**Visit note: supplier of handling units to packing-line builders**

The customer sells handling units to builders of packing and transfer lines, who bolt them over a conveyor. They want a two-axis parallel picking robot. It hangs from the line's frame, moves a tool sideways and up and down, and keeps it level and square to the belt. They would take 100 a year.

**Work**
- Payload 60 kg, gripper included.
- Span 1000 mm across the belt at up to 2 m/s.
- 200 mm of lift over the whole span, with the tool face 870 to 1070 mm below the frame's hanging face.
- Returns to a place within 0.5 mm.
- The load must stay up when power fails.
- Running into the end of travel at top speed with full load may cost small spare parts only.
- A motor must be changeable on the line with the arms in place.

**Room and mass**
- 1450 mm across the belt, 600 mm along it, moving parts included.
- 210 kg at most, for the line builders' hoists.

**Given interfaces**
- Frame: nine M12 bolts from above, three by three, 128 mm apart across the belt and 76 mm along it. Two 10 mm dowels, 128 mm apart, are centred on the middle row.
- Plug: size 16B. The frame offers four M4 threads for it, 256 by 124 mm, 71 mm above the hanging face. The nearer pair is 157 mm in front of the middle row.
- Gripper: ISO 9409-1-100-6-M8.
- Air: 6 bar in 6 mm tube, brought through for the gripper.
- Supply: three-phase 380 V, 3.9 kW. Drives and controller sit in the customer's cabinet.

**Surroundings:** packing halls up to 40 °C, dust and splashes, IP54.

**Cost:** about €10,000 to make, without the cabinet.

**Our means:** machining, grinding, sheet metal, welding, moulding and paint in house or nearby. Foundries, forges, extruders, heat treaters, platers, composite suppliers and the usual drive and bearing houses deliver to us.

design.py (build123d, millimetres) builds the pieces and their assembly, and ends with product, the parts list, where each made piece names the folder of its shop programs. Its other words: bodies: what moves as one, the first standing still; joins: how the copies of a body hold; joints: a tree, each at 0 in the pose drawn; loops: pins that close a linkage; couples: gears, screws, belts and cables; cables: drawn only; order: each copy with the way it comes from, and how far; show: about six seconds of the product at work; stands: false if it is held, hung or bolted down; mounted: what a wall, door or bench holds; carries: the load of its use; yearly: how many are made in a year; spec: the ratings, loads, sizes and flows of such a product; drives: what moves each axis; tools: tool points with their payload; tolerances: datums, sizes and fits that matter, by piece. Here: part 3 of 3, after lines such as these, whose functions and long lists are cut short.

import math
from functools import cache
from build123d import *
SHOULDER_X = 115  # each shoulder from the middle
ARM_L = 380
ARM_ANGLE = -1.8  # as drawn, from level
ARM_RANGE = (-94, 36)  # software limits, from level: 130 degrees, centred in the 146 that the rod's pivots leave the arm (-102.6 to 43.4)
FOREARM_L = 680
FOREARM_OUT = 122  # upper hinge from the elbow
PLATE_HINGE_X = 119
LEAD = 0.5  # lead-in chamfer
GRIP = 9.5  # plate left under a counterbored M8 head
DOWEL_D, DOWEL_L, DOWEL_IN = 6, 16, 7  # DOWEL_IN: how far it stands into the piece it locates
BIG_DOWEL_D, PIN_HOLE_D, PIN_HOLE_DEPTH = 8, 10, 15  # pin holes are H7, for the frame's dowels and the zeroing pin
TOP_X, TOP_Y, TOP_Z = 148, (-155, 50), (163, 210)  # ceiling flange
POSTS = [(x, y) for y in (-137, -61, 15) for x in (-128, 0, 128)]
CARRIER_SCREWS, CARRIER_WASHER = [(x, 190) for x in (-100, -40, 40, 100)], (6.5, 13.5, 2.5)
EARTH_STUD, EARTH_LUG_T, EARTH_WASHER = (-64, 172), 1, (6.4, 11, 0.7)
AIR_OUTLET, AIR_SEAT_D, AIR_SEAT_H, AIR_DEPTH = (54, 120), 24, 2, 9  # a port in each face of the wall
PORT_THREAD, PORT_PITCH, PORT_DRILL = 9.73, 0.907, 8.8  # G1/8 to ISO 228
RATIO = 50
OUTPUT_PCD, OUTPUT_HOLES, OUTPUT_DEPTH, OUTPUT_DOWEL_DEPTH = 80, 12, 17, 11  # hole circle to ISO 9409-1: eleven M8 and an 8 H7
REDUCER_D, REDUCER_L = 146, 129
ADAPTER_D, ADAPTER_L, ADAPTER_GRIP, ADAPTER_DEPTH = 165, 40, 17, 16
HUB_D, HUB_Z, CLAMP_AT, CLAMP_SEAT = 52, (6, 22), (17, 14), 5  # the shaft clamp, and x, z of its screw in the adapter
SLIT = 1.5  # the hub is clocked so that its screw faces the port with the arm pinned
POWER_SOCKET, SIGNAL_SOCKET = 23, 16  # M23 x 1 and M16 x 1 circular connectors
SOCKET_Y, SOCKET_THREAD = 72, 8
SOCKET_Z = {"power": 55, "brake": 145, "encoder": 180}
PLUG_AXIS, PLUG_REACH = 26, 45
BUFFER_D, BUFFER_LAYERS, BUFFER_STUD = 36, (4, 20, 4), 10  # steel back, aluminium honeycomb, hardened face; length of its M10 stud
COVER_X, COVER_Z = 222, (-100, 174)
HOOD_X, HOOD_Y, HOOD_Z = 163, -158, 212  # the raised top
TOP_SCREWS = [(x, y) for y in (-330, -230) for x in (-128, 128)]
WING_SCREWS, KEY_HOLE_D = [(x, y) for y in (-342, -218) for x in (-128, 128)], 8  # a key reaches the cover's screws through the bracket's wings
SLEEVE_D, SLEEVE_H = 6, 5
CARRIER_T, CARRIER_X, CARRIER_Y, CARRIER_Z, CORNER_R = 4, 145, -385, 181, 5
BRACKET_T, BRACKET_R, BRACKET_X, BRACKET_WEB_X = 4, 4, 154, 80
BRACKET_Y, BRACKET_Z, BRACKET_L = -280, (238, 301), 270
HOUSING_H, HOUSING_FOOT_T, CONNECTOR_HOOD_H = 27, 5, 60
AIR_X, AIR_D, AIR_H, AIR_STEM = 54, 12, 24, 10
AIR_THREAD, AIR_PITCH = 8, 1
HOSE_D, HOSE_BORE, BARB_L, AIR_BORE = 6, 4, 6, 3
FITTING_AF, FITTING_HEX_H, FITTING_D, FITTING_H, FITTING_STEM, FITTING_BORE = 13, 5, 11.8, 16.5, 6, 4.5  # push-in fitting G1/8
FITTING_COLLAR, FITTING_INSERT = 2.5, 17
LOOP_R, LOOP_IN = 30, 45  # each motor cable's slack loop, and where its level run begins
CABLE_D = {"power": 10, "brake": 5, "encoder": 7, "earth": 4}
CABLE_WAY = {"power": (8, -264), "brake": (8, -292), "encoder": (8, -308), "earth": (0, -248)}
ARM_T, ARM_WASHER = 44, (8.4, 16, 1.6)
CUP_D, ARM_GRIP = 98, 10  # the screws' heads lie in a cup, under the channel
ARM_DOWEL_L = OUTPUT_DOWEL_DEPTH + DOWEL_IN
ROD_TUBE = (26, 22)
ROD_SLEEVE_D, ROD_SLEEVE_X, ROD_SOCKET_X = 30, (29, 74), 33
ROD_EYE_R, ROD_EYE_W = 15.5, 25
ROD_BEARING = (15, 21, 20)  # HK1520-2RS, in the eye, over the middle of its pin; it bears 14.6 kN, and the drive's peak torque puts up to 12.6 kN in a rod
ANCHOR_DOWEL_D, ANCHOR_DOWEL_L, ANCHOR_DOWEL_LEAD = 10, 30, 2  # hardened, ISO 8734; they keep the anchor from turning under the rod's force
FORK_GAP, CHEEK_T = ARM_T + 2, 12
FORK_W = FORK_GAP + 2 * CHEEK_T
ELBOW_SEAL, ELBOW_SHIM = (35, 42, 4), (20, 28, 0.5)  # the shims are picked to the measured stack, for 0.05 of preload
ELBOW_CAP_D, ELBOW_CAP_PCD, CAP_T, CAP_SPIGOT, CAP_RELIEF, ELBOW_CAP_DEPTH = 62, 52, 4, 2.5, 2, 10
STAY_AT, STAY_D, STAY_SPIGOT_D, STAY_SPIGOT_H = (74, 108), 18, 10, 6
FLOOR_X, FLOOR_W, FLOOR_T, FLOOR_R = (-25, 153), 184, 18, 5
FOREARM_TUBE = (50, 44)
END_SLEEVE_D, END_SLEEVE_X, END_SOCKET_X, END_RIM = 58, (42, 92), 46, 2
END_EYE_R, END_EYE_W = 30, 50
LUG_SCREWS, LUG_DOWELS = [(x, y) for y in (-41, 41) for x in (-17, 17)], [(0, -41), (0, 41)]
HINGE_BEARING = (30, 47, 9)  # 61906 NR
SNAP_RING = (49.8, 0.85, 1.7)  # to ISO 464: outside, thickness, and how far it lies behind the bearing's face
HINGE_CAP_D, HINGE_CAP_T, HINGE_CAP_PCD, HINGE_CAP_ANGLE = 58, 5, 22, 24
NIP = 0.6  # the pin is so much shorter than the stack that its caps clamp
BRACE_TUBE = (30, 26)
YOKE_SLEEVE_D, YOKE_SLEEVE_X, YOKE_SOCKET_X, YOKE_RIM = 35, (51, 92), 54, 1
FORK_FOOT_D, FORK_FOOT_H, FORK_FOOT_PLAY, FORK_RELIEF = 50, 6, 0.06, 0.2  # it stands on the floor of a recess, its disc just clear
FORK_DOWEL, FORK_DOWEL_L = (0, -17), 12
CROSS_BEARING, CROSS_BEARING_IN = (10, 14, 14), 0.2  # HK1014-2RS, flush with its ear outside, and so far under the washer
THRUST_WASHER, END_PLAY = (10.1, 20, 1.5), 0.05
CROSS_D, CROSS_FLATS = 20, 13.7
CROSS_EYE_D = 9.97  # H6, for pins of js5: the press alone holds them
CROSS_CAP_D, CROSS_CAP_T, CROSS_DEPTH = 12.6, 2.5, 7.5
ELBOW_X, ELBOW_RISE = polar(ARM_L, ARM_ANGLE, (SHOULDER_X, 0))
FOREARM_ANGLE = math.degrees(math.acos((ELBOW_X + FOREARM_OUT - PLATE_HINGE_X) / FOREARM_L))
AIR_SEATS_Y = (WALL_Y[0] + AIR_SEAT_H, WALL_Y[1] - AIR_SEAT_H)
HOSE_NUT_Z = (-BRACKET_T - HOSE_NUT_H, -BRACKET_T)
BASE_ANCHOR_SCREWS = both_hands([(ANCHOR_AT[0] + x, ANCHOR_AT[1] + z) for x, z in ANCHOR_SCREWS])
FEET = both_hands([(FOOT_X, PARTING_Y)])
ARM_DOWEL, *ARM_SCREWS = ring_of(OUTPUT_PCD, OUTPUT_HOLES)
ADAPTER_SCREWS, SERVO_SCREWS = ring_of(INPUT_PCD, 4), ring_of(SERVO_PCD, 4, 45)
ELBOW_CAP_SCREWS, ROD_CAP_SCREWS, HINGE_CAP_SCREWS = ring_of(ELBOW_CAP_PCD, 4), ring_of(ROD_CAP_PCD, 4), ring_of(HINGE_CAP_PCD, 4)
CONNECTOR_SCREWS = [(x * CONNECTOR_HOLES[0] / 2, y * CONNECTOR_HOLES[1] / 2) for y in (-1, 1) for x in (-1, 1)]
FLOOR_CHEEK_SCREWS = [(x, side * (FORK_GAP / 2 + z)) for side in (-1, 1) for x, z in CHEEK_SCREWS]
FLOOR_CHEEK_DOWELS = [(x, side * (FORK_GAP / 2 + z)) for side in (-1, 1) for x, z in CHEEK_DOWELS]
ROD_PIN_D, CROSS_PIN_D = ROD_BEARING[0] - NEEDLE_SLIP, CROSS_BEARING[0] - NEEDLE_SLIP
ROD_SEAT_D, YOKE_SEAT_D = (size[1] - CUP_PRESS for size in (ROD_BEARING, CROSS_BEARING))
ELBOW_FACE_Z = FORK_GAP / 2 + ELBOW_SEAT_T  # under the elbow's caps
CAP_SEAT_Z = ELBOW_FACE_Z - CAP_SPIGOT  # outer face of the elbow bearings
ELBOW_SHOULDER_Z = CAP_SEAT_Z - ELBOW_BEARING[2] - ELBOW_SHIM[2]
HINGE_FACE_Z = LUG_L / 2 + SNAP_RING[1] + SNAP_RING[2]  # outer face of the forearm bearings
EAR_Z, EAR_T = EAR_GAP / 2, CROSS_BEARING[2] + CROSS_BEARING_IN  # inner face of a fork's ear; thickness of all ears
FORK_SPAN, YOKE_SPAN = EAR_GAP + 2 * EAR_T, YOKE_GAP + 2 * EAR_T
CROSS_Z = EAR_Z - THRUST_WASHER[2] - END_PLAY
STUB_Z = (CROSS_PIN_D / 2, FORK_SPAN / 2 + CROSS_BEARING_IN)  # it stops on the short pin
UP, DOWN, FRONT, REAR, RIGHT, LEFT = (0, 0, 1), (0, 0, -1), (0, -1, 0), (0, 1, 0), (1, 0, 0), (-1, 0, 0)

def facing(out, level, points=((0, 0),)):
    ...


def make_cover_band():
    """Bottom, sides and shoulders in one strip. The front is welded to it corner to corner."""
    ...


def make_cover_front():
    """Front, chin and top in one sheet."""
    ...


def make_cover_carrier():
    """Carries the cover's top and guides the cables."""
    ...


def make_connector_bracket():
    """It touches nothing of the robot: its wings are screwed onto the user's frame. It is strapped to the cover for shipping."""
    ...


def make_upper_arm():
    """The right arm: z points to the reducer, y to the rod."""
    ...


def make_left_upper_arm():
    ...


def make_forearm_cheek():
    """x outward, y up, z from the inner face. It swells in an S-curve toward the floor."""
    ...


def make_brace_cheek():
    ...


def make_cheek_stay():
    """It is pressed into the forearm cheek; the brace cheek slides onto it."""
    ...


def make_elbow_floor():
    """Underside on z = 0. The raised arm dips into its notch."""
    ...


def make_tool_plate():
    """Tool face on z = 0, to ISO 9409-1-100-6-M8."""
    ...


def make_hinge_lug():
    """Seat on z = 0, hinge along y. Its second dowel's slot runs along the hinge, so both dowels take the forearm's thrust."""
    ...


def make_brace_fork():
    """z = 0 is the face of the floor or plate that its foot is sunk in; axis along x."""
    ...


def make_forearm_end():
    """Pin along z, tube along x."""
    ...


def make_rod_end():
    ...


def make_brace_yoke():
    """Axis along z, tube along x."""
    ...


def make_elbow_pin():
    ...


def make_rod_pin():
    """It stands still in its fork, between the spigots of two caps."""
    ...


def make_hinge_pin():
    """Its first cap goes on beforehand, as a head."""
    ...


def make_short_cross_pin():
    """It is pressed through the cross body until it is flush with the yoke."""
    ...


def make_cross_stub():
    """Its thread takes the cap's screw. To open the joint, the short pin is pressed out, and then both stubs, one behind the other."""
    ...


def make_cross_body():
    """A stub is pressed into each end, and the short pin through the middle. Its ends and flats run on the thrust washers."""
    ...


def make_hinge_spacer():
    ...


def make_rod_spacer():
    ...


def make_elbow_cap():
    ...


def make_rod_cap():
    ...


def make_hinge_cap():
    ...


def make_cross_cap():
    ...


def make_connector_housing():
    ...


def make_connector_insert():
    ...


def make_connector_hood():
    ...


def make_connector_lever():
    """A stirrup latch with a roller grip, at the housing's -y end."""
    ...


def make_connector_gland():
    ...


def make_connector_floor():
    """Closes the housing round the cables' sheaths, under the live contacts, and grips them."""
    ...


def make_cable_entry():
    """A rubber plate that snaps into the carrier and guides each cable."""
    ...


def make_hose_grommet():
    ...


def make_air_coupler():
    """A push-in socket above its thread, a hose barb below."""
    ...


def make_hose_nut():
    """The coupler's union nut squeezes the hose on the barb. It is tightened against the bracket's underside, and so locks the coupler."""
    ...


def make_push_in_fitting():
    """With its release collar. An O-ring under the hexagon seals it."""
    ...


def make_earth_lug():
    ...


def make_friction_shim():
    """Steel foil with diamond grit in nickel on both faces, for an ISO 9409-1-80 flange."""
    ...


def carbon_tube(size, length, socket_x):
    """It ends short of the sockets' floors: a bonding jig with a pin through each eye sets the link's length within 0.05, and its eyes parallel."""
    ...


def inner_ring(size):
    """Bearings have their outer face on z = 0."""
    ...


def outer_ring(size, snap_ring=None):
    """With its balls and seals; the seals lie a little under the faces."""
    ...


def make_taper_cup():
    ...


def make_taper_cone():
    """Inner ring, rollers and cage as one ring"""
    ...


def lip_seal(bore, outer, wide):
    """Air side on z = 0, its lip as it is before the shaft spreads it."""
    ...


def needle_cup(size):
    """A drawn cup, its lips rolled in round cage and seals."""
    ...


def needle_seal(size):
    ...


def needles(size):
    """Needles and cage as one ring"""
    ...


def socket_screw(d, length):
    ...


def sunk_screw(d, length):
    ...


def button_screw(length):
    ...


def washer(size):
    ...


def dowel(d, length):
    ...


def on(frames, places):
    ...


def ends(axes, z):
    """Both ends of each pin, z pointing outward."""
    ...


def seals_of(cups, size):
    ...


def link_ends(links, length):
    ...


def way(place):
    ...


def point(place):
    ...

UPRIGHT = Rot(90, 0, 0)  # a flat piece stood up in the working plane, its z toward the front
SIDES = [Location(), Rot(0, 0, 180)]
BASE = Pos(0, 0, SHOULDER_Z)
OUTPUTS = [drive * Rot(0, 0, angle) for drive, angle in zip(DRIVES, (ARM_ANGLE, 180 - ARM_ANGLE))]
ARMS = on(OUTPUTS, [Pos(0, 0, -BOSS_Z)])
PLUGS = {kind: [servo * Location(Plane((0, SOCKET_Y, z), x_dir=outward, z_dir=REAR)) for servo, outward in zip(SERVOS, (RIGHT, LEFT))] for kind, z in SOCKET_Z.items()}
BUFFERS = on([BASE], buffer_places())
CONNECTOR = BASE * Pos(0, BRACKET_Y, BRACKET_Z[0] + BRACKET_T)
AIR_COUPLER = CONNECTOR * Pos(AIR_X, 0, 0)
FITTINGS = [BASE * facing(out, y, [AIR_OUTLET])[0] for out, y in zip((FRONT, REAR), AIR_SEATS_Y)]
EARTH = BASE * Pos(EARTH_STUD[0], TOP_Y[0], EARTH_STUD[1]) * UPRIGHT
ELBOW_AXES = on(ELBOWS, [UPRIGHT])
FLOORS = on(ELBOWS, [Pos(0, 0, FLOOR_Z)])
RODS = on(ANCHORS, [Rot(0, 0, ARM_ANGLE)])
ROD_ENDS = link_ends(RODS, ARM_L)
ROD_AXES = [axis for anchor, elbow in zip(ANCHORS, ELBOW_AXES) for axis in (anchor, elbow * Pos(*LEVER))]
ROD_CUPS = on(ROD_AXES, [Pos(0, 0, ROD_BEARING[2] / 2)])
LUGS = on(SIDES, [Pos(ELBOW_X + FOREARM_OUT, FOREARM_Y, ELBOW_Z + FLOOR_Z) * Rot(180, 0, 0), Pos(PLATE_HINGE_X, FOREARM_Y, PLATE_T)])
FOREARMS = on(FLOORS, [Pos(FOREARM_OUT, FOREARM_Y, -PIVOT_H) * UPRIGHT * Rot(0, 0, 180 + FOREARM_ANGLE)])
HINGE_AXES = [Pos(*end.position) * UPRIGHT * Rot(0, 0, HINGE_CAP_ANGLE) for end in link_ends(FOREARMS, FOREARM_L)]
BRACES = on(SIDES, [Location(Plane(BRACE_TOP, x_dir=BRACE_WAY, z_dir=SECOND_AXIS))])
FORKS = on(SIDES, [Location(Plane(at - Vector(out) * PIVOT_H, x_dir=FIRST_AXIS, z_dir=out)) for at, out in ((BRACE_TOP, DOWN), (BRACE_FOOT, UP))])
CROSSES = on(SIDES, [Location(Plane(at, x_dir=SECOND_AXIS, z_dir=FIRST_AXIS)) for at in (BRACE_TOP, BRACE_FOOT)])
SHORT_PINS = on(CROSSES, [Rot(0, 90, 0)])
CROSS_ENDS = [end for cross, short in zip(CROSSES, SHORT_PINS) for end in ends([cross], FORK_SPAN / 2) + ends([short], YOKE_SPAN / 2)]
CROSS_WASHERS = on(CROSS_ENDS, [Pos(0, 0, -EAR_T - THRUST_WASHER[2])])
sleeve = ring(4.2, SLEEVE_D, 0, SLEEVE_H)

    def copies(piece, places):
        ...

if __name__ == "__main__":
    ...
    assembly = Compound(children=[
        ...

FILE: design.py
        *copies(socket_screw(10, 90), on([BASE], facing(REAR, FORK_W / 2, BASE_ANCHOR_SCREWS))),  # Anchor screw
        EARTH * make_earth_lug(),  # Earth lug-1
        *copies(washer(EARTH_WASHER), [EARTH * Pos(0, 0, EARTH_LUG_T), *on([BASE], facing(DOWN, COVER_Z[0], FEET))]),  # Earth washer
        EARTH * Pos(0, 0, EARTH_LUG_T + EARTH_WASHER[2]) * socket_screw(6, 12),  # Earth screw-1
        BASE * make_cover_carrier(),  # Cover carrier-1
        *copies(washer(CARRIER_WASHER), on([BASE], facing(FRONT, TOP_Y[0] - CARRIER_T, CARRIER_SCREWS))),  # Carrier lock washer
        *copies(socket_screw(6, 16), on([BASE], facing(FRONT, TOP_Y[0] - CARRIER_T - CARRIER_WASHER[2], CARRIER_SCREWS))),  # Carrier screw
        BASE * Pos(0, BRACKET_Y, TOP_Z[1]) * make_cable_entry(),  # Cable entry-1
        BASE * Pos(AIR_X, BRACKET_Y, TOP_Z[1]) * make_hose_grommet(),  # Hose grommet-1
        BASE * make_cover_band(),  # Cover band-1
        BASE * make_cover_front(),  # Cover front-1
        *copies(sleeve, on([BASE], facing(UP, HOOD_Z, TOP_SCREWS))),  # Screw sleeve
        *copies(socket_screw(4, 12), on([BASE], facing(UP, HOOD_Z + SLEEVE_H, TOP_SCREWS))),  # Cover top screw
        *copies(button_screw(12), on([BASE], facing(DOWN, COVER_Z[0] - EARTH_WASHER[2], FEET))),  # Cover bottom screw
        BASE * make_connector_bracket(),  # Connector bracket-1
        *copies(socket_screw(4, 10), on([BASE], facing(UP, BRACKET_Z[1], WING_SCREWS))),  # Bracket screw
        CONNECTOR * make_connector_housing(),  # Connector housing-1
        CONNECTOR * make_connector_insert(),  # Connector insert-1
        CONNECTOR * make_connector_floor(),  # Connector floor-1
        CONNECTOR * make_connector_hood(),  # Connector hood-1
        *copies(make_connector_lever(), on([CONNECTOR], SIDES)),  # Connector lever
        CONNECTOR * Pos(0, 0, HOUSING_H + CONNECTOR_HOOD_H) * make_connector_gland(),  # Connector gland-1
        *copies(socket_screw(4, 10), on([CONNECTOR], facing(UP, HOUSING_FOOT_T, CONNECTOR_SCREWS))),  # Connector screw
        AIR_COUPLER * make_air_coupler(),  # Air coupler-1
        AIR_COUPLER * make_hose_nut(),  # Hose nut-1
        *copies(make_push_in_fitting(), FITTINGS),  # Push-in fitting
        ARMS[0] * make_upper_arm(),  # Upper arm-1
        ARMS[1] * make_left_upper_arm(),  # Left upper arm-1
        *copies(dowel(BIG_DOWEL_D, ARM_DOWEL_L), on(OUTPUTS, facing(DOWN, OUTPUT_DOWEL_DEPTH, [ARM_DOWEL]))),  # Arm dowel
        *copies(make_friction_shim(), OUTPUTS),  # Friction shim
        *copies(washer(ARM_WASHER), on(OUTPUTS, facing(DOWN, -ARM_GRIP, ARM_SCREWS))),  # Arm washer
        *copies(socket_screw(8, 25), on(OUTPUTS, facing(DOWN, -ARM_GRIP - ARM_WASHER[2], ARM_SCREWS))),  # Arm screw
        *copies(make_elbow_pin(), ELBOW_AXES),  # Elbow pin
        *copies(washer(ELBOW_SHIM), ends(ELBOW_AXES, ELBOW_SHOULDER_Z)),  # Elbow shim
        *copies(make_taper_cone(), ends(ELBOW_AXES, CAP_SEAT_Z)),  # Elbow bearing inner ring
        *copies(make_taper_cup(), ends(ELBOW_AXES, CAP_SEAT_Z)),  # Elbow bearing outer ring
        *copies(lip_seal(*ELBOW_SEAL), on(ends(ELBOW_AXES, FORK_GAP / 2 + LEAD), facing(DOWN, 0))),  # Elbow seal
        *copies(make_elbow_cap(), ends(ELBOW_AXES, ELBOW_FACE_Z)),  # Elbow cap
        *copies(sunk_screw(4, 12), on(ends(ELBOW_AXES, ELBOW_FACE_Z), facing(UP, CAP_T, ELBOW_CAP_SCREWS))),  # Elbow cap screw
        *copies(make_forearm_cheek(), on(ELBOW_AXES, [Pos(0, 0, FORK_GAP / 2)])),  # Forearm cheek
        *copies(make_brace_cheek(), on(ELBOW_AXES, [Pos(0, 0, -FORK_GAP / 2)])),  # Brace cheek
        *copies(make_cheek_stay(), on(ELBOW_AXES, [Pos(*STAY_AT)])),  # Cheek stay
        *copies(make_elbow_floor(), FLOORS),  # Elbow floor
        *copies(dowel(DOWEL_D, DOWEL_L), on(FLOORS, facing(DOWN, FLOOR_T + DOWEL_IN, FLOOR_CHEEK_DOWELS))),  # Cheek dowel
        *copies(socket_screw(8, 25), on(FLOORS, facing(DOWN, FLOOR_T - GRIP, FLOOR_CHEEK_SCREWS))),  # Cheek screw
        *copies(carbon_tube(ROD_TUBE, ARM_L, ROD_SOCKET_X), RODS),  # Rod tube
        *copies(make_rod_end(), ROD_ENDS),  # Rod end
        *copies(make_rod_pin(), ROD_AXES),  # Rod pin
        *copies(needles(ROD_BEARING), ROD_CUPS),  # Rod bearing needles
        *copies(needle_cup(ROD_BEARING), ROD_CUPS),  # Rod bearing cup
        *copies(needle_seal(ROD_BEARING), seals_of(ROD_CUPS, ROD_BEARING)),  # Rod bearing seal
        *copies(make_rod_spacer(), ends(ROD_AXES, ROD_EYE_W / 2)),  # Rod spacer
        *copies(make_rod_cap(), ends(ROD_AXES, FORK_W / 2)),  # Rod cap
        *copies(sunk_screw(3, 10), on(ends(ROD_AXES, FORK_W / 2), facing(UP, CAP_T, ROD_CAP_SCREWS))),  # Rod cap screw
        *copies(make_hinge_lug(), LUGS),  # Hinge lug

        *copies(dowel(DOWEL_D, DOWEL_L), on(LUGS, facing(DOWN, DOWEL_IN, LUG_DOWELS))),  # Lug dowel
        *copies(socket_screw(8, 25), on(LUGS, facing(DOWN, -GRIP, LUG_SCREWS))),  # Lug screw
        *copies(carbon_tube(FOREARM_TUBE, FOREARM_L, END_SOCKET_X), FOREARMS),  # Forearm tube
        *copies(make_forearm_end(), link_ends(FOREARMS, FOREARM_L)),  # Forearm end
        *copies(make_hinge_pin(), on(HINGE_AXES, [Pos(0, 0, NIP / 2)])),  # Hinge pin
        *copies(make_hinge_spacer(), ends(HINGE_AXES, END_EYE_W / 2)),  # Hinge spacer
        *copies(inner_ring(HINGE_BEARING), ends(HINGE_AXES, HINGE_FACE_Z)),  # Hinge bearing inner ring
        *copies(outer_ring(HINGE_BEARING, SNAP_RING), ends(HINGE_AXES, HINGE_FACE_Z)),  # Hinge bearing outer ring
        *copies(make_hinge_cap(), ends(HINGE_AXES, HINGE_FACE_Z)),  # Hinge cap
        *copies(sunk_screw(4, 12), on(ends(HINGE_AXES, HINGE_FACE_Z), facing(UP, HINGE_CAP_T, HINGE_CAP_SCREWS))),  # Hinge cap screw
        *copies(carbon_tube(BRACE_TUBE, FOREARM_L, YOKE_SOCKET_X), BRACES),  # Brace tube
        *copies(make_brace_yoke(), link_ends(BRACES, FOREARM_L)),  # Brace yoke
        *copies(make_brace_fork(), FORKS),  # Brace fork
        *copies(dowel(DOWEL_D, FORK_DOWEL_L), on(FORKS, facing(DOWN, FORK_DOWEL_L / 2 - FORK_FOOT_H, [FORK_DOWEL]))),  # Fork dowel
        *copies(sunk_screw(8, 20), on(FORKS, facing(DOWN, -FLOOR_T))),  # Fork screw
        *copies(washer(THRUST_WASHER), CROSS_WASHERS),  # Thrust washer
        *copies(make_cross_body(), CROSSES),  # Cross body
        *copies(make_cross_stub(), ends(CROSSES, sum(STUB_Z) / 2)),  # Cross stub
        *copies(make_short_cross_pin(), SHORT_PINS),  # Short cross pin
        *copies(needles(CROSS_BEARING), CROSS_ENDS),  # Cross bearing needles
        *copies(needle_cup(CROSS_BEARING), CROSS_ENDS),  # Cross bearing cup
        *copies(needle_seal(CROSS_BEARING), seals_of(CROSS_ENDS, CROSS_BEARING)),  # Cross bearing seal
        *copies(make_cross_cap(), ends(CROSSES, STUB_Z[1])),  # Cross cap
        *copies(sunk_screw(3, 8), ends(CROSSES, STUB_Z[1] + CROSS_CAP_T)),  # Cross cap screw
        make_tool_plate(),  # Tool plate-1
    ])


# ================================================================ product
def nth(name, k, count=1):
    """The copies of a piece in the k-th place (from 0), where each place has count of them."""
    return [f"{name}-{k * count + n + 1}" for n in range(count)]


def put(names, out, travel):
    return {"put": names, "from": list(out), "travel": travel}


def made(name, material, finish):
    return {name: {"folder": name.lower().replace(" ", "_"), "material": material, "finish": finish}}


def bought(name, what, material, finish, grams, threads=()):
    return {name: {"bought": what, "material": material, "finish": finish, "grams": grams, **({"threads": list(threads)} if threads else {})}}


def thread(male, d, pitch, start, end):
    return {"male": male, "d": d, "pitch": pitch, "from": list(start), "to": list(end)}


def socket_thread(kind, d):
    return [thread(True, d, 1, (0, SOCKET_Y, SOCKET_Z[kind]), (0, SOCKET_Y + SOCKET_THREAD, SOCKET_Z[kind]))]


def bearing(name, what, grams, parts=("inner ring", "outer ring"), inner_share=0.3):
    return {**bought(f"{name} bearing {parts[0]}", what, "bearing steel", "ground steel", round(inner_share * grams, 1)),
            **bought(f"{name} bearing {parts[1]}", what, "bearing steel", "ground steel", round((1 - inner_share) * grams, 1))}


def sealed_needles(name, what, grams):
    return {**bearing(name, what, 0.9 * grams, ("needles", "cup"), 0.45), **bought(f"{name} bearing seal", what, "rubber NBR", "black rubber", round(0.05 * grams, 1))}


ALUMINIUM, STRONG_ALUMINIUM, TOUGH_STEEL, CASE_STEEL = "aluminium 6061-T6", "aluminium 7075-T6", "alloy steel 42CrMo4", "case-hardening steel 16MnCr5"  # 42CrMo4 is bought quenched and tempered
BLACK, BRIGHT, WHITE, CARBON = "#2b2b2d anodise", "aluminium", "white paint", "#17171a plastic"
REDUCER = "planetary reducer 50:1, size 140, flange output, 1 arcmin, 650 N m rated, 1170 N m peak, 1650 N m in an emergency stop"
SERVO = "AC servo motor 400 V 1.8 kW, 130 flange, 11.5 N m at 1500 rpm, 3000 rpm at most, 24 V brake 20 N m, thermistor, 23-bit multi-turn absolute encoder with a geared turn counter, IP65"
CONNECTOR_SET = "heavy-duty connector size 16B, modular insert 500 V 16 A, two levers, split floor that grips the cables, IP65"
AIR_SET = "air fitting M8 x 1, push-in for 6 mm tube to barb and union nut for 6 x 4 hose, 10 bar"

pieces = {
    **made("Base", "ductile iron", WHITE),
    **made("Mounting post", "steel C45", "zinc steel"),
    **made("Motor adapter", ALUMINIUM, BRIGHT),
    **made("Rod anchor", "steel C45", "blackened steel"),
    **made("Cover band", "steel DC01", WHITE),
    **made("Cover front", "steel DC01", WHITE),
    **made("Cover carrier", "steel DC01", WHITE),
    **made("Connector bracket", "stainless steel 304", "stainless steel"),
    **{k: v for name in ("Upper arm", "Left upper arm", "Forearm cheek", "Brace cheek", "Cheek stay", "Elbow floor", "Hinge lug", "Tool plate", "Elbow cap", "Rod cap", "Hinge cap", "Cross cap")
       for k, v in made(name, ALUMINIUM, BLACK).items()},
    **made("Brace fork", TOUGH_STEEL, "blackened steel"),
    **made("Brace yoke", STRONG_ALUMINIUM, BRIGHT),
    **made("Forearm end", ALUMINIUM, BRIGHT),
    **made("Rod end", ALUMINIUM, BRIGHT),
    **{k: v for name in ("Elbow pin", "Hinge pin", "Cross body") for k, v in made(name, TOUGH_STEEL, "ground steel").items()},
    **{k: v for name in ("Rod pin", "Short cross pin", "Cross stub") for k, v in made(name, CASE_STEEL, "ground steel").items()},
    **made("Hinge spacer", ALUMINIUM, BRIGHT),
    **made("Rod spacer", "acetal (POM)", "black plastic"),
    **bought("Reducer housing", REDUCER, "steel", "blackened steel", 9900, [thread(False, 8, 1.25, (*p, REDUCER_L), (*p, REDUCER_L - ADAPTER_DEPTH)) for p in ADAPTER_SCREWS]),
    **bought("Reducer output", REDUCER, "steel", "ground steel", 8200, [thread(False, 8, 1.25, (*p, 0), (*p, OUTPUT_DEPTH)) for p in ARM_SCREWS]),
    **bought("Reducer input", REDUCER, "steel", "ground steel", 450,
             [thread(False, 6, 1, (CLAMP_AT[0], -SLIT / 2, REDUCER_L + CLAMP_AT[1]), (CLAMP_AT[0], -HUB_D / 3, REDUCER_L + CLAMP_AT[1]))]),
    **bought("Output bearing outer ring", REDUCER, "bearing steel", "ground steel", 560),
    **bought("Output bearing inner ring", REDUCER, "bearing steel", "ground steel", 260),
    **bought("Output seal", "rotary shaft seal 100 x 120 x 12, type A, nbr", "rubber", "black rubber", 91.2),
    **bought("Servo housing", SERVO, "aluminium", "black paint", 2600, socket_thread("power", POWER_SOCKET)),
    **bought("Servo stator", SERVO, "steel and copper", "copper", 4300),
    **bought("Servo rotor", SERVO, "steel", "ground steel", 2800),
    **bought("Servo brake", SERVO, "steel", "black paint", 2300, socket_thread("brake", SIGNAL_SOCKET)),
    **bought("Servo encoder", SERVO, "aluminium", "red plastic", 300, socket_thread("encoder", SIGNAL_SOCKET)),
    **bought("Power plug", "angled M23 power plug, keyed, 630 V 28 A", "zinc", "nickel", 130, [thread(False, POWER_SOCKET, 1, (0, 0, 0), (0, 0, SOCKET_THREAD))]),
    **bought("Brake plug", "angled M16 plug, 2 poles, keyed, 60 V 5 A", "zinc", "nickel", 50, [thread(False, SIGNAL_SOCKET, 1, (0, 0, 0), (0, 0, SOCKET_THREAD))]),
    **bought("Encoder plug", "angled M16 plug, 8 poles, keyed, screened", "zinc", "nickel", 50, [thread(False, SIGNAL_SOCKET, 1, (0, 0, 0), (0, 0, SOCKET_THREAD))]),
    **bought("Connector housing", CONNECTOR_SET, "aluminium", "grey paint", 130),
    **bought("Connector insert", CONNECTOR_SET, "PC", "grey plastic", 150),
    **bought("Connector floor", CONNECTOR_SET, "rubber EPDM", "black rubber", 16),
    **bought("Connector hood", CONNECTOR_SET, "aluminium", "grey paint", 220),
    **bought("Connector lever", CONNECTOR_SET, "stainless steel", "stainless steel", 40),
    **bought("Connector gland", CONNECTOR_SET, "brass", "nickel", 120),
    **bought("Cable entry", "slit cable entry plate 36 x 86 for seven ready-made leads", "rubber EPDM", "black rubber", 28),
    **bought("Hose grommet", "rubber grommet 12 x 6, 4 mm panel", "rubber EPDM", "black rubber", 1),
    **bought("Air coupler", AIR_SET, "brass", "nickel", 16, [thread(True, AIR_THREAD, AIR_PITCH, (0, 0, -AIR_STEM), (0, 0, 0))]),
    **bought("Hose nut", AIR_SET, "brass", "nickel", 4, [thread(False, AIR_THREAD, AIR_PITCH, (0, 0, HOSE_NUT_Z[1]), (0, 0, -AIR_STEM - 2))]),
    **bought("Push-in fitting", "straight air fitting G1/8 with O-ring, push-in for 6 mm tube, 10 bar", "brass", "nickel", 14.4,
             [thread(True, PORT_THREAD, PORT_PITCH, (0, 0, 0), (0, 0, -FITTING_STEM))]),
    **bought("Earth lug", "crimp ring terminal M6, 4-6 mm2", "copper, tinned", "tin", 2),
    **bought("Earth washer", "toothed lock washer DIN 6797 A6.4, 11 x 0.7, drawn flat", "spring steel", "zinc steel", 0.3),
    **bought("Carrier lock washer", "wedge lock washer M6, wide, glued pair, 6.5 x 13.5 x 2.5, DIN 25201-4, drawn flat", "hardened steel", "zinc steel", 2),
    **bought("Lifting eye", "eye bolt DIN580 M10, 230 kg, steel C15E, zinc-plated", "forged steel C15E", "zinc steel", 93, [thread(True, 10, 1.5, (0, 0, -17), (0, 0, 0))]),
    **bought("Buffer", "crash buffer 36 x 28, single use, aluminium honeycomb between steel plates, stud M10, 15 rising to 32 kN, 380 J in 13 mm", "steel and aluminium", "#d9a020 paint", 80,
             [thread(True, 10, 1.5, (0, 0, 0), (0, 0, -BUFFER_STUD))]),
    **bought("Friction shim", "diamond-coated friction shim 51 x 100 x 0.2 for an ISO 9409-1-80 flange, friction 0.4 or more", "steel", "nickel", 8),
    **bought("Thrust washer", "thrust washer 10 x 20 x 1.5, PTFE on sintered bronze with a steel back, ISO 6525", "steel", "grey paint", 2.6),
    **bought("Screw sleeve", "spacer sleeve M4 x 5, bore 4.2, outside 6, steel", "steel", "zinc steel", 0.6),
    **bought("Elbow shim", "shim ring 20 x 28 x 0.5, steel, DIN 988", "steel", "steel", 1.2),
    **bought("Elbow seal", "single-lip sealing ring G 35 x 42 x 4, nbr", "rubber NBR", "black rubber", 3),
    **bought("Forearm tube", "roll-wrapped carbon fibre tube 50 x 44, twill skin, cut to length", "carbon fibre", CARBON, 401),
    **bought("Brace tube", "roll-wrapped carbon fibre tube 30 x 26, twill skin, cut to length", "carbon fibre", CARBON, 154),
    **bought("Rod tube", "roll-wrapped carbon fibre tube 26 x 22, cut to length", "carbon fibre", CARBON, 72),
    **bearing("Elbow", "taper roller bearing 32004 X, 20 x 42 x 15, greased, 24 kN dynamic, 27 kN static", 98, inner_share=0.65),
    **bearing("Hinge", "ball bearing 61906-2RS NR C3 with snap ring, 30 x 47 x 9", 50),
    **sealed_needles("Rod", "sealed drawn cup needle bearing HK1520-2RS, 15 x 21 x 20, greased for life, 10.1 kN dynamic, 14.6 kN static", 18),
    **sealed_needles("Cross", "sealed drawn cup needle bearing HK1014-2RS, 10 x 14 x 14, greased for life, 4.3 kN dynamic, 5.3 kN static", 4.6),
    "Motor O-ring": {"bought": "ORING 116x2", "material": "rubber NBR"},
    # Screws of class 10.9, tightened to 35 kN (M10), 14 kN (M6) and, under heads on aluminium, 11 kN (M8; the fork's cone 15 kN).
    # An arm's eleven are of class 12.9, at 26 kN on hard washers: on the friction shim they grip 114 kN or 4570 N m, where a crash asks 32 kN with 2200 N m at most.
    # Every screw of a moving link is set with threadlocker; the port plugs with thread sealant.
    **{name: {"bought": what, "finish": "zinc steel"} for name, what in {
        "Reducer screw": "ISO4762 M6x20", "Adapter screw": "ISO4762 M8x30", "Clamp screw": "ISO4762 M6x20", "Servo screw": "ISO4762 M8x25",
        "Anchor screw": "ISO4762 M10x90", "Arm screw": "ISO4762 M8x25", "Cheek screw": "ISO4762 M8x25", "Lug screw": "ISO4762 M8x25",
        "Fork screw": "ISO10642 M8x20", "Arm washer": "ISO7089 M8", "Port plug": "ISO4026 M12x12", "Earth screw": "ISO4762 M6x12", "Carrier screw": "ISO4762 M6x16"}.items()},
    **{name: {"bought": what, "finish": "stainless steel"} for name, what in {
        "Cover top screw": "ISO4762 M4x12", "Cover bottom screw": "ISO7380 M6x12", "Bracket screw": "ISO4762 M4x10", "Connector screw": "ISO4762 M4x10",
        "Elbow cap screw": "ISO10642 M4x12", "Rod cap screw": "ISO10642 M3x10", "Hinge cap screw": "ISO10642 M4x12", "Cross cap screw": "ISO10642 M3x8"}.items()},
    # Each dowel is pressed into one piece and slides in an H7 hole or slot of the other. Both are blind, so it cannot drop out.
    # The arm's is h8: it is pushed into the reducer's flange by hand, so that no press loads the output bearing, and the arm shuts it in.
    **{name: {"bought": what, "finish": "steel"} for name, what in {
        "Arm dowel": "ISO2338 8x18", "Cheek dowel": "ISO2338 6x16", "Lug dowel": "ISO2338 6x16", "Fork dowel": "ISO2338 6x12"}.items()},
    **bought("Anchor dowel", "hardened dowel pin 10 m6 x 30, steel, ISO 8734", "hardened steel, 60 HRC", "ground steel", 18.5),
}


def back(out):
    return [-v for v in out]


def outward_of(axis):
    """The two ways out along a pin."""
    return [way(end) for end in ends([axis], 0)]


def ring_bearing(kind, n):
    return nth(f"{kind} bearing inner ring", n) + nth(f"{kind} bearing outer ring", n)


def needle_bearing(kind, n):
    return nth(f"{kind} bearing needles", n) + nth(f"{kind} bearing cup", n) + nth(f"{kind} bearing seal", n, 2)


def capped(kind, n, out, screws=4):
    return [put(nth(f"{kind} cap", n), out, 12), put(nth(f"{kind} cap screw", n, screws), out, 16)]


def lug_with_bearings(k):
    """Joins and steps of a lug on the bench: a spacer and a bearing in each ear."""
    (lug,), links, steps = nth("Hinge lug", k), [], [{"put": nth("Hinge lug", k)}]
    for n, out in enumerate(outward_of(HINGE_AXES[k]), 2 * k):
        links.append([*nth("Hinge bearing outer ring", n), lug, "press"])
        steps += [put(nth("Hinge spacer", n), out, 40), put(ring_bearing("Hinge", n), out, 20)]
    return links, [{"group": f"lug {k + 1}", "steps": steps}]


def hinge_pin_steps(k):
    """The pin is pushed through by hand with its first cap on; the second cap clamps the stack."""
    first, second = outward_of(HINGE_AXES[k])
    return [{"group": f"hinge pin {k + 1}", "steps": [{"put": nth("Hinge pin", k)}, *capped("Hinge", 2 * k, first)]},
            put([f"@hinge pin {k + 1}"], first, 115), *capped("Hinge", 2 * k + 1, second)]


def cross_joint(k):
    """Joins and steps of a universal joint, on the bench: the cross in its yoke, then the fork round it, and the stubs."""
    (fork,), (yoke,), body, short = nth("Brace fork", k), nth("Brace yoke", k), nth("Cross body", k), nth("Short cross pin", k)
    links, last_steps, steps = [[*short, *body, "press"], [*nth("Fork dowel", k), fork, "press"]], [], []
    tip = back([round(v, 6) for v in Plane(link_ends(BRACES, FOREARM_L)[k]).x_dir])
    fork_steps = [{"put": [fork]}, put(nth("Fork dowel", k), back(way(FORKS[k])), 15)]
    for end, (out, yoke_out) in enumerate(zip(outward_of(CROSSES[k]), outward_of(SHORT_PINS[k]))):
        n, in_fork, in_yoke = 2 * k + end, 4 * k + end, 4 * k + 2 + end
        links += [[*nth(name, at), ear, how] for at, ear in ((in_fork, fork), (in_yoke, yoke)) for name, how in (("Cross bearing cup", "press"), ("Thrust washer", "glue"))]
        links.append([*nth("Cross stub", n), *body, "press"])
        steps += [put(needle_bearing("Cross", in_yoke), yoke_out, 18), {"put": nth("Thrust washer", in_yoke), "path": [[-3 * v for v in yoke_out], [25 * v for v in tip]]}]
        fork_steps += [put(needle_bearing("Cross", in_fork), out, 18), put(nth("Thrust washer", in_fork), back(out), 10)]
        last_steps += [put(nth("Cross stub", n), out, 36), *capped("Cross", n, out, 1)]
    steps += [put(body, tip, 35), put(short, way(SHORT_PINS[k]), 50),
              {"group": f"fork {k + 1}", "steps": fork_steps}, put([f"@fork {k + 1}"], back(way(FORKS[k])), 70)]
    return links, steps + last_steps


def rod_eye(k):
    """Joins and steps of a rod's eye, on the bench: the bearing is pressed to its middle, and a spacer into each side."""
    ways, spacers = outward_of(ROD_AXES[k]), nth("Rod spacer", k, 2)
    return ([[part, *nth("Rod end", k), "press"] for part in nth("Rod bearing cup", k) + spacers],
            [put(needle_bearing("Rod", k), ways[0], 28), *[put([spacer], out, 8) for spacer, out in zip(spacers, ways)]])


def bonded(tube, end, k, place):
    """Joins and steps of a link: an end bonded on each end of its tube."""
    along = [round(v, 6) for v in Plane(place).x_dir]
    first, second = nth(end, k, 2)
    return ([[first, *nth(tube, k), "glue"], [second, *nth(tube, k), "glue"]],
            [{"put": nth(tube, k)}, put([first], back(along), 55), put([second], along, 55)])


def hinge(name, on_body, moves, place, **more):
    return {"name": name, "type": "hinge", "on": on_body, "moves": moves, "at": point(place), "axis": way(place), **more}


def loop(first, second, place):
    return {"between": [first, second], "at": point(place), "axis": way(place)}


def shoulder_angles(x, drop):
    """The two shoulders' values that put the plate x to the right and drop below where it is drawn."""
    depth = -ELBOW_RISE + FOREARM_L * math.sin(math.radians(FOREARM_ANGLE)) + drop
    values = {}
    for side, s in (("right", 1), ("left", -1)):
        out = s * x + PLATE_HINGE_X - FOREARM_OUT - SHOULDER_X
        reach = math.hypot(out, depth)
        angle = math.atan2(-depth, out) + math.acos((ARM_L**2 + reach**2 - FOREARM_L**2) / (2 * ARM_L * reach))
        values[f"{side} shoulder"] = round(math.degrees(angle) - ARM_ANGLE, 1)
    return values


bodies, joins, joints, loops, couples, drives = {"base": ["Base-1"]}, [["Cover band-1", "Cover front-1", "weld"]], [], [], [], []
drive_steps, leg_steps, plate_steps, closing_steps = [], [], [{"put": ["Tool plate-1"]}], []
bodies["tool plate"] = ["Tool plate-1"]
for k, side in enumerate(("right", "left")):
    top, foot = 2 * k, 2 * k + 1
    cheeks = nth("Forearm cheek", k) + nth("Brace cheek", k)
    (floor,), (anchor,), arm = nth("Elbow floor", k), nth("Rod anchor", k), ("Upper arm-1", "Left upper arm-1")[k]
    arm_washers, arm_screws = nth("Arm washer", k, len(ARM_SCREWS)), nth("Arm screw", k, len(ARM_SCREWS))

    bodies[f"{side} rotor"] = nth("Servo rotor", k) + nth("Reducer input", k) + nth("Clamp screw", k)
    bodies[f"{side} arm"] = ([arm] + nth("Reducer output", k) + nth("Output bearing inner ring", k) + nth("Arm dowel", k) + nth("Friction shim", k) + arm_washers + arm_screws
                             + nth("Elbow pin", k) + nth("Elbow shim", k, 2) + nth("Elbow bearing inner ring", k, 2))
    bodies[f"{side} rod"] = nth("Rod tube", k) + nth("Rod end", k, 2) + nth("Rod bearing cup", k, 2) + nth("Rod bearing seal", k, 4) + nth("Rod spacer", k, 4)
    bodies[f"{side} elbow"] = ([floor] + cheeks + nth("Cheek stay", k) + nth("Cheek dowel", k, 4) + nth("Cheek screw", k, 4) + nth("Elbow bearing outer ring", k, 2) + nth("Elbow seal", k, 2)
                               + nth("Elbow cap", k, 2) + nth("Elbow cap screw", k, 8) + nth("Rod pin", foot) + nth("Rod bearing needles", foot) + nth("Rod cap", foot, 2) + nth("Rod cap screw", foot, 8))
    bodies[f"{side} forearm"] = (nth("Forearm tube", k) + nth("Forearm end", k, 2) + nth("Hinge pin", k, 2) + nth("Hinge spacer", k, 4)
                                 + nth("Hinge bearing inner ring", k, 4) + nth("Hinge cap", k, 4) + nth("Hinge cap screw", k, 16))
    bodies[f"{side} brace"] = nth("Brace tube", k) + nth("Brace yoke", k, 2)
    for n, carrier, cross in ((top, f"{side} elbow", f"{side} upper cross"), (foot, "tool plate", f"{side} lower cross")):
        bodies[carrier] += (nth("Hinge lug", n) + nth("Lug dowel", n, 2) + nth("Lug screw", n, 4) + nth("Hinge bearing outer ring", n, 2)
                            + nth("Brace fork", n) + nth("Fork dowel", n) + nth("Fork screw", n))
        for body, ears in ((carrier, 2 * n), (f"{side} brace", 2 * n + 1)):
            bodies[body] += nth("Cross bearing cup", ears, 2) + nth("Cross bearing seal", ears, 4) + nth("Thrust washer", ears, 2)
        bodies[cross] = (nth("Cross body", n) + nth("Cross stub", n, 2) + nth("Short cross pin", n) + nth("Cross bearing needles", n, 4)
                         + nth("Cross cap", n, 2) + nth("Cross cap screw", n, 2))

    shoulder = SIDES[k] * BASE * Pos(SHOULDER_X, 0, 0) * UPRIGHT  # positive raises the arm
    joints += [
        hinge(f"{side} shoulder", "base", f"{side} arm", shoulder, range=[round(a - ARM_ANGLE, 1) for a in ARM_RANGE]),
        hinge(f"{side} rotor", "base", f"{side} rotor", shoulder),
        hinge(f"{side} elbow", f"{side} arm", f"{side} elbow", ELBOW_AXES[k]),
        hinge(f"{side} rod", "base", f"{side} rod", ROD_AXES[top]),
        hinge(f"{side} forearm", f"{side} elbow", f"{side} forearm", HINGE_AXES[top]),
        hinge(f"{side} upper cross", f"{side} elbow", f"{side} upper cross", CROSSES[top]),
        hinge(f"{side} brace", f"{side} upper cross", f"{side} brace", SHORT_PINS[top]),
        hinge(f"{side} lower cross", f"{side} brace", f"{side} lower cross", SHORT_PINS[foot]),
    ]
    loops += [loop(f"{side} rod", f"{side} elbow", ROD_AXES[foot]), *[loop(f"{side} lower cross", "tool plate", bearing_at) for bearing_at in ends([CROSSES[foot]], (FORK_SPAN - CROSS_BEARING[2]) / 2)]]
    couples.append({"follows": f"{side} rotor", "drive": f"{side} shoulder", "ratio": RATIO, "between": nth("Reducer input", k) + nth("Reducer output", k), "unit": True})
    # 11.5 N m x 50 x 0.94; the peak is held under the reducer's limit; 3000 rpm / 50
    drives.append({"joint": f"{side} shoulder", "by": nth("Servo stator", k) + nth("Servo rotor", k), "rated": 540, "peak": 1100, "speed": 360, "brake": True})

    reducer = [c for name in ("Reducer housing", "Reducer output", "Reducer input", "Output bearing outer ring", "Output bearing inner ring") for c in nth(name, k)]
    servo = [c for name in ("Servo housing", "Servo stator", "Servo rotor", "Servo brake", "Servo encoder") for c in nth(name, k)]
    drive_steps += [
        put(reducer, REAR, 200), put(nth("Output seal", k), REAR, 30), put(nth("Reducer screw", k, 12), REAR, 30), put(nth("Arm dowel", k), REAR, 15),
        put(nth("Motor adapter", k), FRONT, 30), put(nth("Adapter screw", k, 4), FRONT, 55), put(nth("Motor O-ring", k), FRONT, 10),
        put(servo, FRONT, 65), put(nth("Servo screw", k, 4), FRONT, 200), put(nth("Clamp screw", k), UP, 100), put(nth("Port plug", k), UP, 20),
        put(nth("Power plug", k) + nth("Brake plug", k) + nth("Encoder plug", k), UP, 15),
    ]
    joins += [nth("Servo rotor", k) + nth("Reducer input", k) + ["clamp"], nth("Output seal", k) + nth("Reducer housing", k) + ["press"],
              [*nth("Elbow pin", k), arm, "press"], [*nth("Cheek stay", k), cheeks[0], "press"]]
    dowels = {"Base-1": nth("Anchor dowel", k, 2), floor: nth("Cheek dowel", k, 4) + nth("Lug dowel", top, 2), "Tool plate-1": nth("Lug dowel", foot, 2)}
    joins += [[pin, holder, "press"] for holder, pins in dowels.items() for pin in pins]
    joins += [[c, cheek, "press"] for name in ("Elbow bearing outer ring", "Elbow seal") for c, cheek in zip(nth(name, k, 2), cheeks)]

    parts = {
        "rod": bonded("Rod tube", "Rod end", k, RODS[k]),
        "inner eye": rod_eye(top),
        "outer eye": rod_eye(foot),
        "forearm": bonded("Forearm tube", "Forearm end", k, FOREARMS[k]),
        "brace": bonded("Brace tube", "Brace yoke", k, BRACES[k]),
        "upper lug": lug_with_bearings(top),
        "lower lug": lug_with_bearings(foot),
        "upper cross": cross_joint(top),
        "lower cross": cross_joint(foot),
    }
    joins += [link for links, _ in parts.values() for link in links]
    steps = {name: part[1] for name, part in parts.items()}

    # All pressing is done on the bench. The cheeks slide onto the elbow pin with their bearings in, and the floor ties them together.
    ways = outward_of(ELBOW_AXES[k])
    front, rear = (k, 1 - k)  # which end of a pin points that way
    arm_steps = [{"put": [arm]}, put(nth("Friction shim", k), FRONT, 15), put(nth("Elbow pin", k), ways[0], 70)]
    for end, (cheek, out) in enumerate(zip(cheeks, ways)):
        arm_steps.append(put(nth("Elbow shim", 2 * k + end), out, 20))
        fitted = [{"put": [cheek]}, put(nth("Elbow seal", 2 * k + end), back(out), 10), put(ring_bearing("Elbow", 2 * k + end), out, 45)]
        fitted += [put(nth("Cheek stay", k), ways[1], 12)] * (end == 0)
        arm_steps += [{"group": f"{side} cheek {end + 1}", "steps": fitted}, put([f"@{side} cheek {end + 1}"], out, 60)]
    arm_steps += [
        {"group": f"{side} floor", "steps": [{"put": [floor]}, put(nth("Cheek dowel", k, 4), UP, 15), put(nth("Lug dowel", top, 2), DOWN, 15)]},
        put([f"@{side} floor"], DOWN, 15), put(nth("Cheek screw", k, 4), DOWN, 40),
        *capped("Elbow", 2 * k, ways[0]),
        *steps["upper lug"], put([f"@lug {top + 1}"], DOWN, 15), put(nth("Lug screw", top, 4), UP, 40)]
    anchor_steps = [{"put": [anchor]}, *capped("Rod", 2 * top + front, FRONT)]
    leg_steps += [
        {"group": f"{side} anchor", "steps": anchor_steps}, put([f"@{side} anchor"], REAR, 90), put(nth("Anchor screw", k, 2), REAR, 95),
        {"group": f"{side} arm", "steps": arm_steps}, put([f"@{side} arm"], REAR, 90), put(arm_washers, REAR, 55), put(arm_screws, REAR, 80),
        {"group": f"{side} rod", "steps": steps["rod"] + steps["inner eye"] + steps["outer eye"]}, put([f"@{side} rod"], UP, 50), *capped("Rod", 2 * foot + front, FRONT), put(nth("Rod pin", k, 2), REAR, 75),
        *capped("Rod", 2 * top + rear, REAR), *capped("Rod", 2 * foot + rear, REAR),
        {"group": f"{side} forearm", "steps": steps["forearm"]}, put([f"@{side} forearm"], DOWN, 70), *hinge_pin_steps(top),
        {"group": f"{side} brace", "steps": steps["brace"] + steps["upper cross"] + steps["lower cross"]},
        put([f"@{side} brace"], DOWN, 20), put(nth("Fork screw", top), UP, 30), *capped("Elbow", 2 * k + 1, ways[1]),  # this cap overhangs the fork's screw
    ]
    plate_steps += [put(nth("Lug dowel", foot, 2), UP, 15), *steps["lower lug"], put([f"@lug {foot + 1}"], UP, 15), put(nth("Lug screw", foot, 4), DOWN, 40)]
    closing_steps += [*hinge_pin_steps(foot), put(nth("Fork screw", foot), DOWN, 35)]

joints.append(hinge("plate hinge", "right forearm", "tool plate", HINGE_AXES[1]))
loops.append(loop("left forearm", "tool plate", HINGE_AXES[3]))
joins += [["Cable entry-1", "Cover carrier-1", "snap"], ["Hose grommet-1", "Cover carrier-1", "snap"]]
posts = nth("Mounting post", 0, len(POSTS))
joins += [[post, "Base-1", "press"] for post in posts]

order = [
    {"put": ["Base-1"]}, put(posts, UP, 15), put(nth("Anchor dowel", 0, 4), REAR, ANCHOR_DOWEL_L), put(["Lifting eye-1"], RIGHT, 25), put(["Lifting eye-2"], LEFT, 25),
    put(["Earth lug-1"], FRONT, 10), put(["Earth washer-1"], FRONT, 10), put(["Earth screw-1"], FRONT, 16),
    put(["Push-in fitting-1"], FRONT, 15), put(["Push-in fitting-2"], REAR, 15),
    *drive_steps,
    {"group": "carrier", "steps": [{"put": ["Cover carrier-1"]}, put(["Cable entry-1", "Hose grommet-1"], UP, 10)]},
    put(["@carrier"], UP, 40), put(nth("Carrier lock washer", 0, 4), FRONT, 10), put(nth("Carrier screw", 0, 4), FRONT, 20),
    *[put(nth("Buffer", n), way(place), 15) for n, place in enumerate(BUFFERS)],
    *leg_steps,
    {"group": "tool plate", "steps": plate_steps}, put(["@tool plate"], DOWN, 90), *closing_steps,
    {"group": "cover", "steps": [{"put": ["Cover band-1"]}, put(["Cover front-1"], FRONT, 270)]},
    put(["@cover"], FRONT, 380), put(nth("Screw sleeve", 0, 4), UP, 10), put(nth("Cover top screw", 0, 4), UP, 16),
    put(["Earth washer-2", "Earth washer-3"], DOWN, 10), put(nth("Cover bottom screw", 0, 2), DOWN, 16),
    {"group": "connector", "steps": [
        {"put": ["Connector bracket-1"]},
        put(["Connector housing-1", "Connector insert-1", "Connector floor-1", "Connector hood-1", "Connector lever-1", "Connector lever-2", "Connector gland-1"], UP, 70),
        put(nth("Connector screw", 0, 4), UP, 14), put(["Air coupler-1"], UP, 25), put(["Hose nut-1"], DOWN, 15)]},
    put(["@connector"], UP, 60), put(nth("Bracket screw", 0, 4), UP, 14),
]


def run(d, finish, *stations):
    """A cable on the base, through stations (point from between the shoulders, direction)."""
    return {"d": d, "finish": finish, "through": [["base", point(BASE * Pos(*at)), list(heading)] for at, heading in stations]}


def from_connector(x, y):
    return [((x, y, BRACKET_Z[0] + BRACKET_T + HOUSING_FOOT_T), DOWN), ((x, y, TOP_Z[1] - 12), DOWN)]


def slack_loop(s, y, plug_y):
    """Out under the cover's shoulder, round, and back into the motor's plug."""
    x, z = SHOULDER_X + PLUG_REACH, SOCKET_Y + PLUG_AXIS
    return [((s * LOOP_IN, y, z + 2 * LOOP_R), (s, 0, 0)), ((s * x, plug_y, z + 2 * LOOP_R), (s, 0, 0)), ((s * (x + LOOP_R), plug_y, z + LOOP_R), DOWN), ((s * x, plug_y, z), (-s, 0, 0))]


# The cabinet is left out, and with it the cable in the hood's gland; all its leads end at the connector.
# Rails: 3 x 380 V mains, 3.9 kW, behind the cabinet's 16 A breaker, feeds two servo drives (0 to 400 V, 6 A rated, 14 A peak each); 24 V, 3 A for the brakes; 5 V, 0.3 A from each drive for its encoder.
# Right and left servo: drive 1 and 2, by the orange screened 4 x 1.5 mm2 cables and the 28 A M23 plugs.
# Right and left brake (24 V, 1 A; 1000 N m at the arm against 300 N m of weight and payload): brake output of drive 1 and 2, by the grey 2 x 0.75 mm2 cables.
# Right and left encoder and winding thermistor: feedback input of drive 1 and 2, by the green screened 4 x 2 x 0.25 mm2 cables. Each drive trips on its thermistor and on I2t.
# The encoders count their turns without a battery, and are zeroed with each arm pinned to the base.
# Earth: the connector's PE contact, by the 4 mm2 wire to its own stud on the base. The servos have the fourth core of their cables, the bracket the connector's housing,
# and the cover the toothed washers under its lower screws.
# The robot runs behind the line's guard. The guard's door and the two-channel stop button take the torque off both drives and drop the brakes.
# There is no fan: air enters by the slots under the servos and leaves behind the cover's shoulders.
# Air for the gripper, 6 bar: from the coupler on the bracket through the drive wall; the hose from its rear fitting, and the gripper's own valves and leads, come with the gripper.
# Each lead comes off whole, with its plug and its module of the connector's insert. Its loop pays out through the entry plate as the bracket is set or lifted.
# Cables and hose cross the open gap between the bracket and the cover's top
CABLE_FINISH = {"power": "orange rubber", "brake": "grey rubber", "encoder": "green rubber"}
cables = [run(CABLE_D[kind], CABLE_FINISH[kind], *from_connector(s * CABLE_WAY[kind][0], CABLE_WAY[kind][1]), *slack_loop(s, CABLE_WAY[kind][1], plug.position.Y))
          for kind, plugs in PLUGS.items() for s, plug in zip((1, -1), plugs)]
cables += [
    run(CABLE_D["earth"], "#9acd32 rubber", *from_connector(*CABLE_WAY["earth"]), ((0, -215, EARTH_STUD[1]), REAR), ((EARTH_STUD[0] + 22, TOP_Y[0] - 3, EARTH_STUD[1]), LEFT)),
    run(HOSE_D, "blue plastic", ((AIR_X, BRACKET_Y, BRACKET_Z[0] + BRACKET_T - AIR_STEM), DOWN), ((AIR_X, BRACKET_Y, TOP_Z[1] - 12), DOWN),
        ((AIR_X, BRACKET_Y, AIR_OUTLET[1] + LOOP_R), DOWN), ((AIR_X, BRACKET_Y + LOOP_R, AIR_OUTLET[1]), REAR),
        ((AIR_OUTLET[0], AIR_SEATS_Y[0] - FITTING_H - FITTING_COLLAR, AIR_OUTLET[1]), REAR)),
]
flows = [{"of": "air", "bar": 6, "in": point(inlet), "out": point(outlet), "bore": AIR_BORE}
         for inlet, outlet in (on([AIR_COUPLER], [Pos(0, 0, AIR_H - 4), Pos(0, 0, 1 - AIR_STEM - BARB_L)]), on(FITTINGS, [Pos(0, 0, FITTING_H)]))]

# The full span of 1000 is reached from 15 above to 235 below the drawn height.
# One cycle: pick at the span's left end, lift, carry over, place at its right end, return. Each stop: right, down, seconds.
CYCLE = [(-500, 215, 0.9), (-500, 0, 0.6), (-250, 0, 0.5), (0, 0, 0.4), (250, 0, 0.4), (500, 0, 0.5), (500, 215, 0.6), (250, 300, 0.6), (0, 400, 0.6), (0, 0, 0.9)]


def banded(size, *points):
    return {"features": [{"at": list(p), "size": size} for p in points]}


# Fits that are held closer than H7 and h6: the pins in a cross body, and the drawn cups' seats in aluminium, which lie within R7.
tolerances = {
    "Cross body": banded("H6", (CROSS_EYE_D / 2, 0, CROSS_Z - 2), (CROSS_FLATS / 2 - 1, CROSS_EYE_D / 2, 0)),
    **{name: banded("js5", (CROSS_PIN_D / 2, 0, 0)) for name in ("Cross stub", "Short cross pin")},
    "Brace yoke": banded("H6", *[(YOKE_SEAT_D / 2, 0, s * (YOKE_SPAN - EAR_T) / 2) for s in (1, -1)]),
    "Rod end": banded([0, 0.01], (ROD_SEAT_D / 2, 0, 0)),
}

product = {
    "name": "Two-axis parallel picking robot, 60 kg, 1000 mm",
    "yearly": 100,
    "pieces": pieces,
    "bodies": bodies,
    "joins": joins,
    "joints": joints,
    "loops": loops,
    "couples": couples,
    "drives": drives,
    "tools": [{"on": "Tool plate-1", "at": [0, 0, 0], "payload_kg": 60}],
    "carries": [{"on": ["Tool plate-1"], "newtons": 590}],
    "cables": cables,
    "tolerances": tolerances,
    "order": order,
    "show": [{"move": shoulder_angles(x, drop), "seconds": seconds} for x, drop, seconds in CYCLE],
    "stands": False,  # it hangs, and works below z = 0, the tool face as drawn
    # the user's frame is bolted onto the nine posts from above (M12, 25 kN each), ends behind the cover's top, and takes the four screws of the bracket
    "mounted": ["Base-1", "Connector bracket-1", *nth("Bracket screw", 0, 4)],
    # the servos, reducers, plugs and bearings are sealed and give the IP number; the cover is a vented guard
    "spec": {"grams": 185000, "volts": 380, "watts": 3900, "ip": 54, "mates": [["Tool plate-1", "PCD 100"]], "flows": flows,
             "loads": [{"on": "Tool plate-1", "newtons": 1180, "way": list(DOWN)}, {"on": "Tool plate-1", "newtons": 590, "way": list(RIGHT)}]},  # the payload at 1 g
}
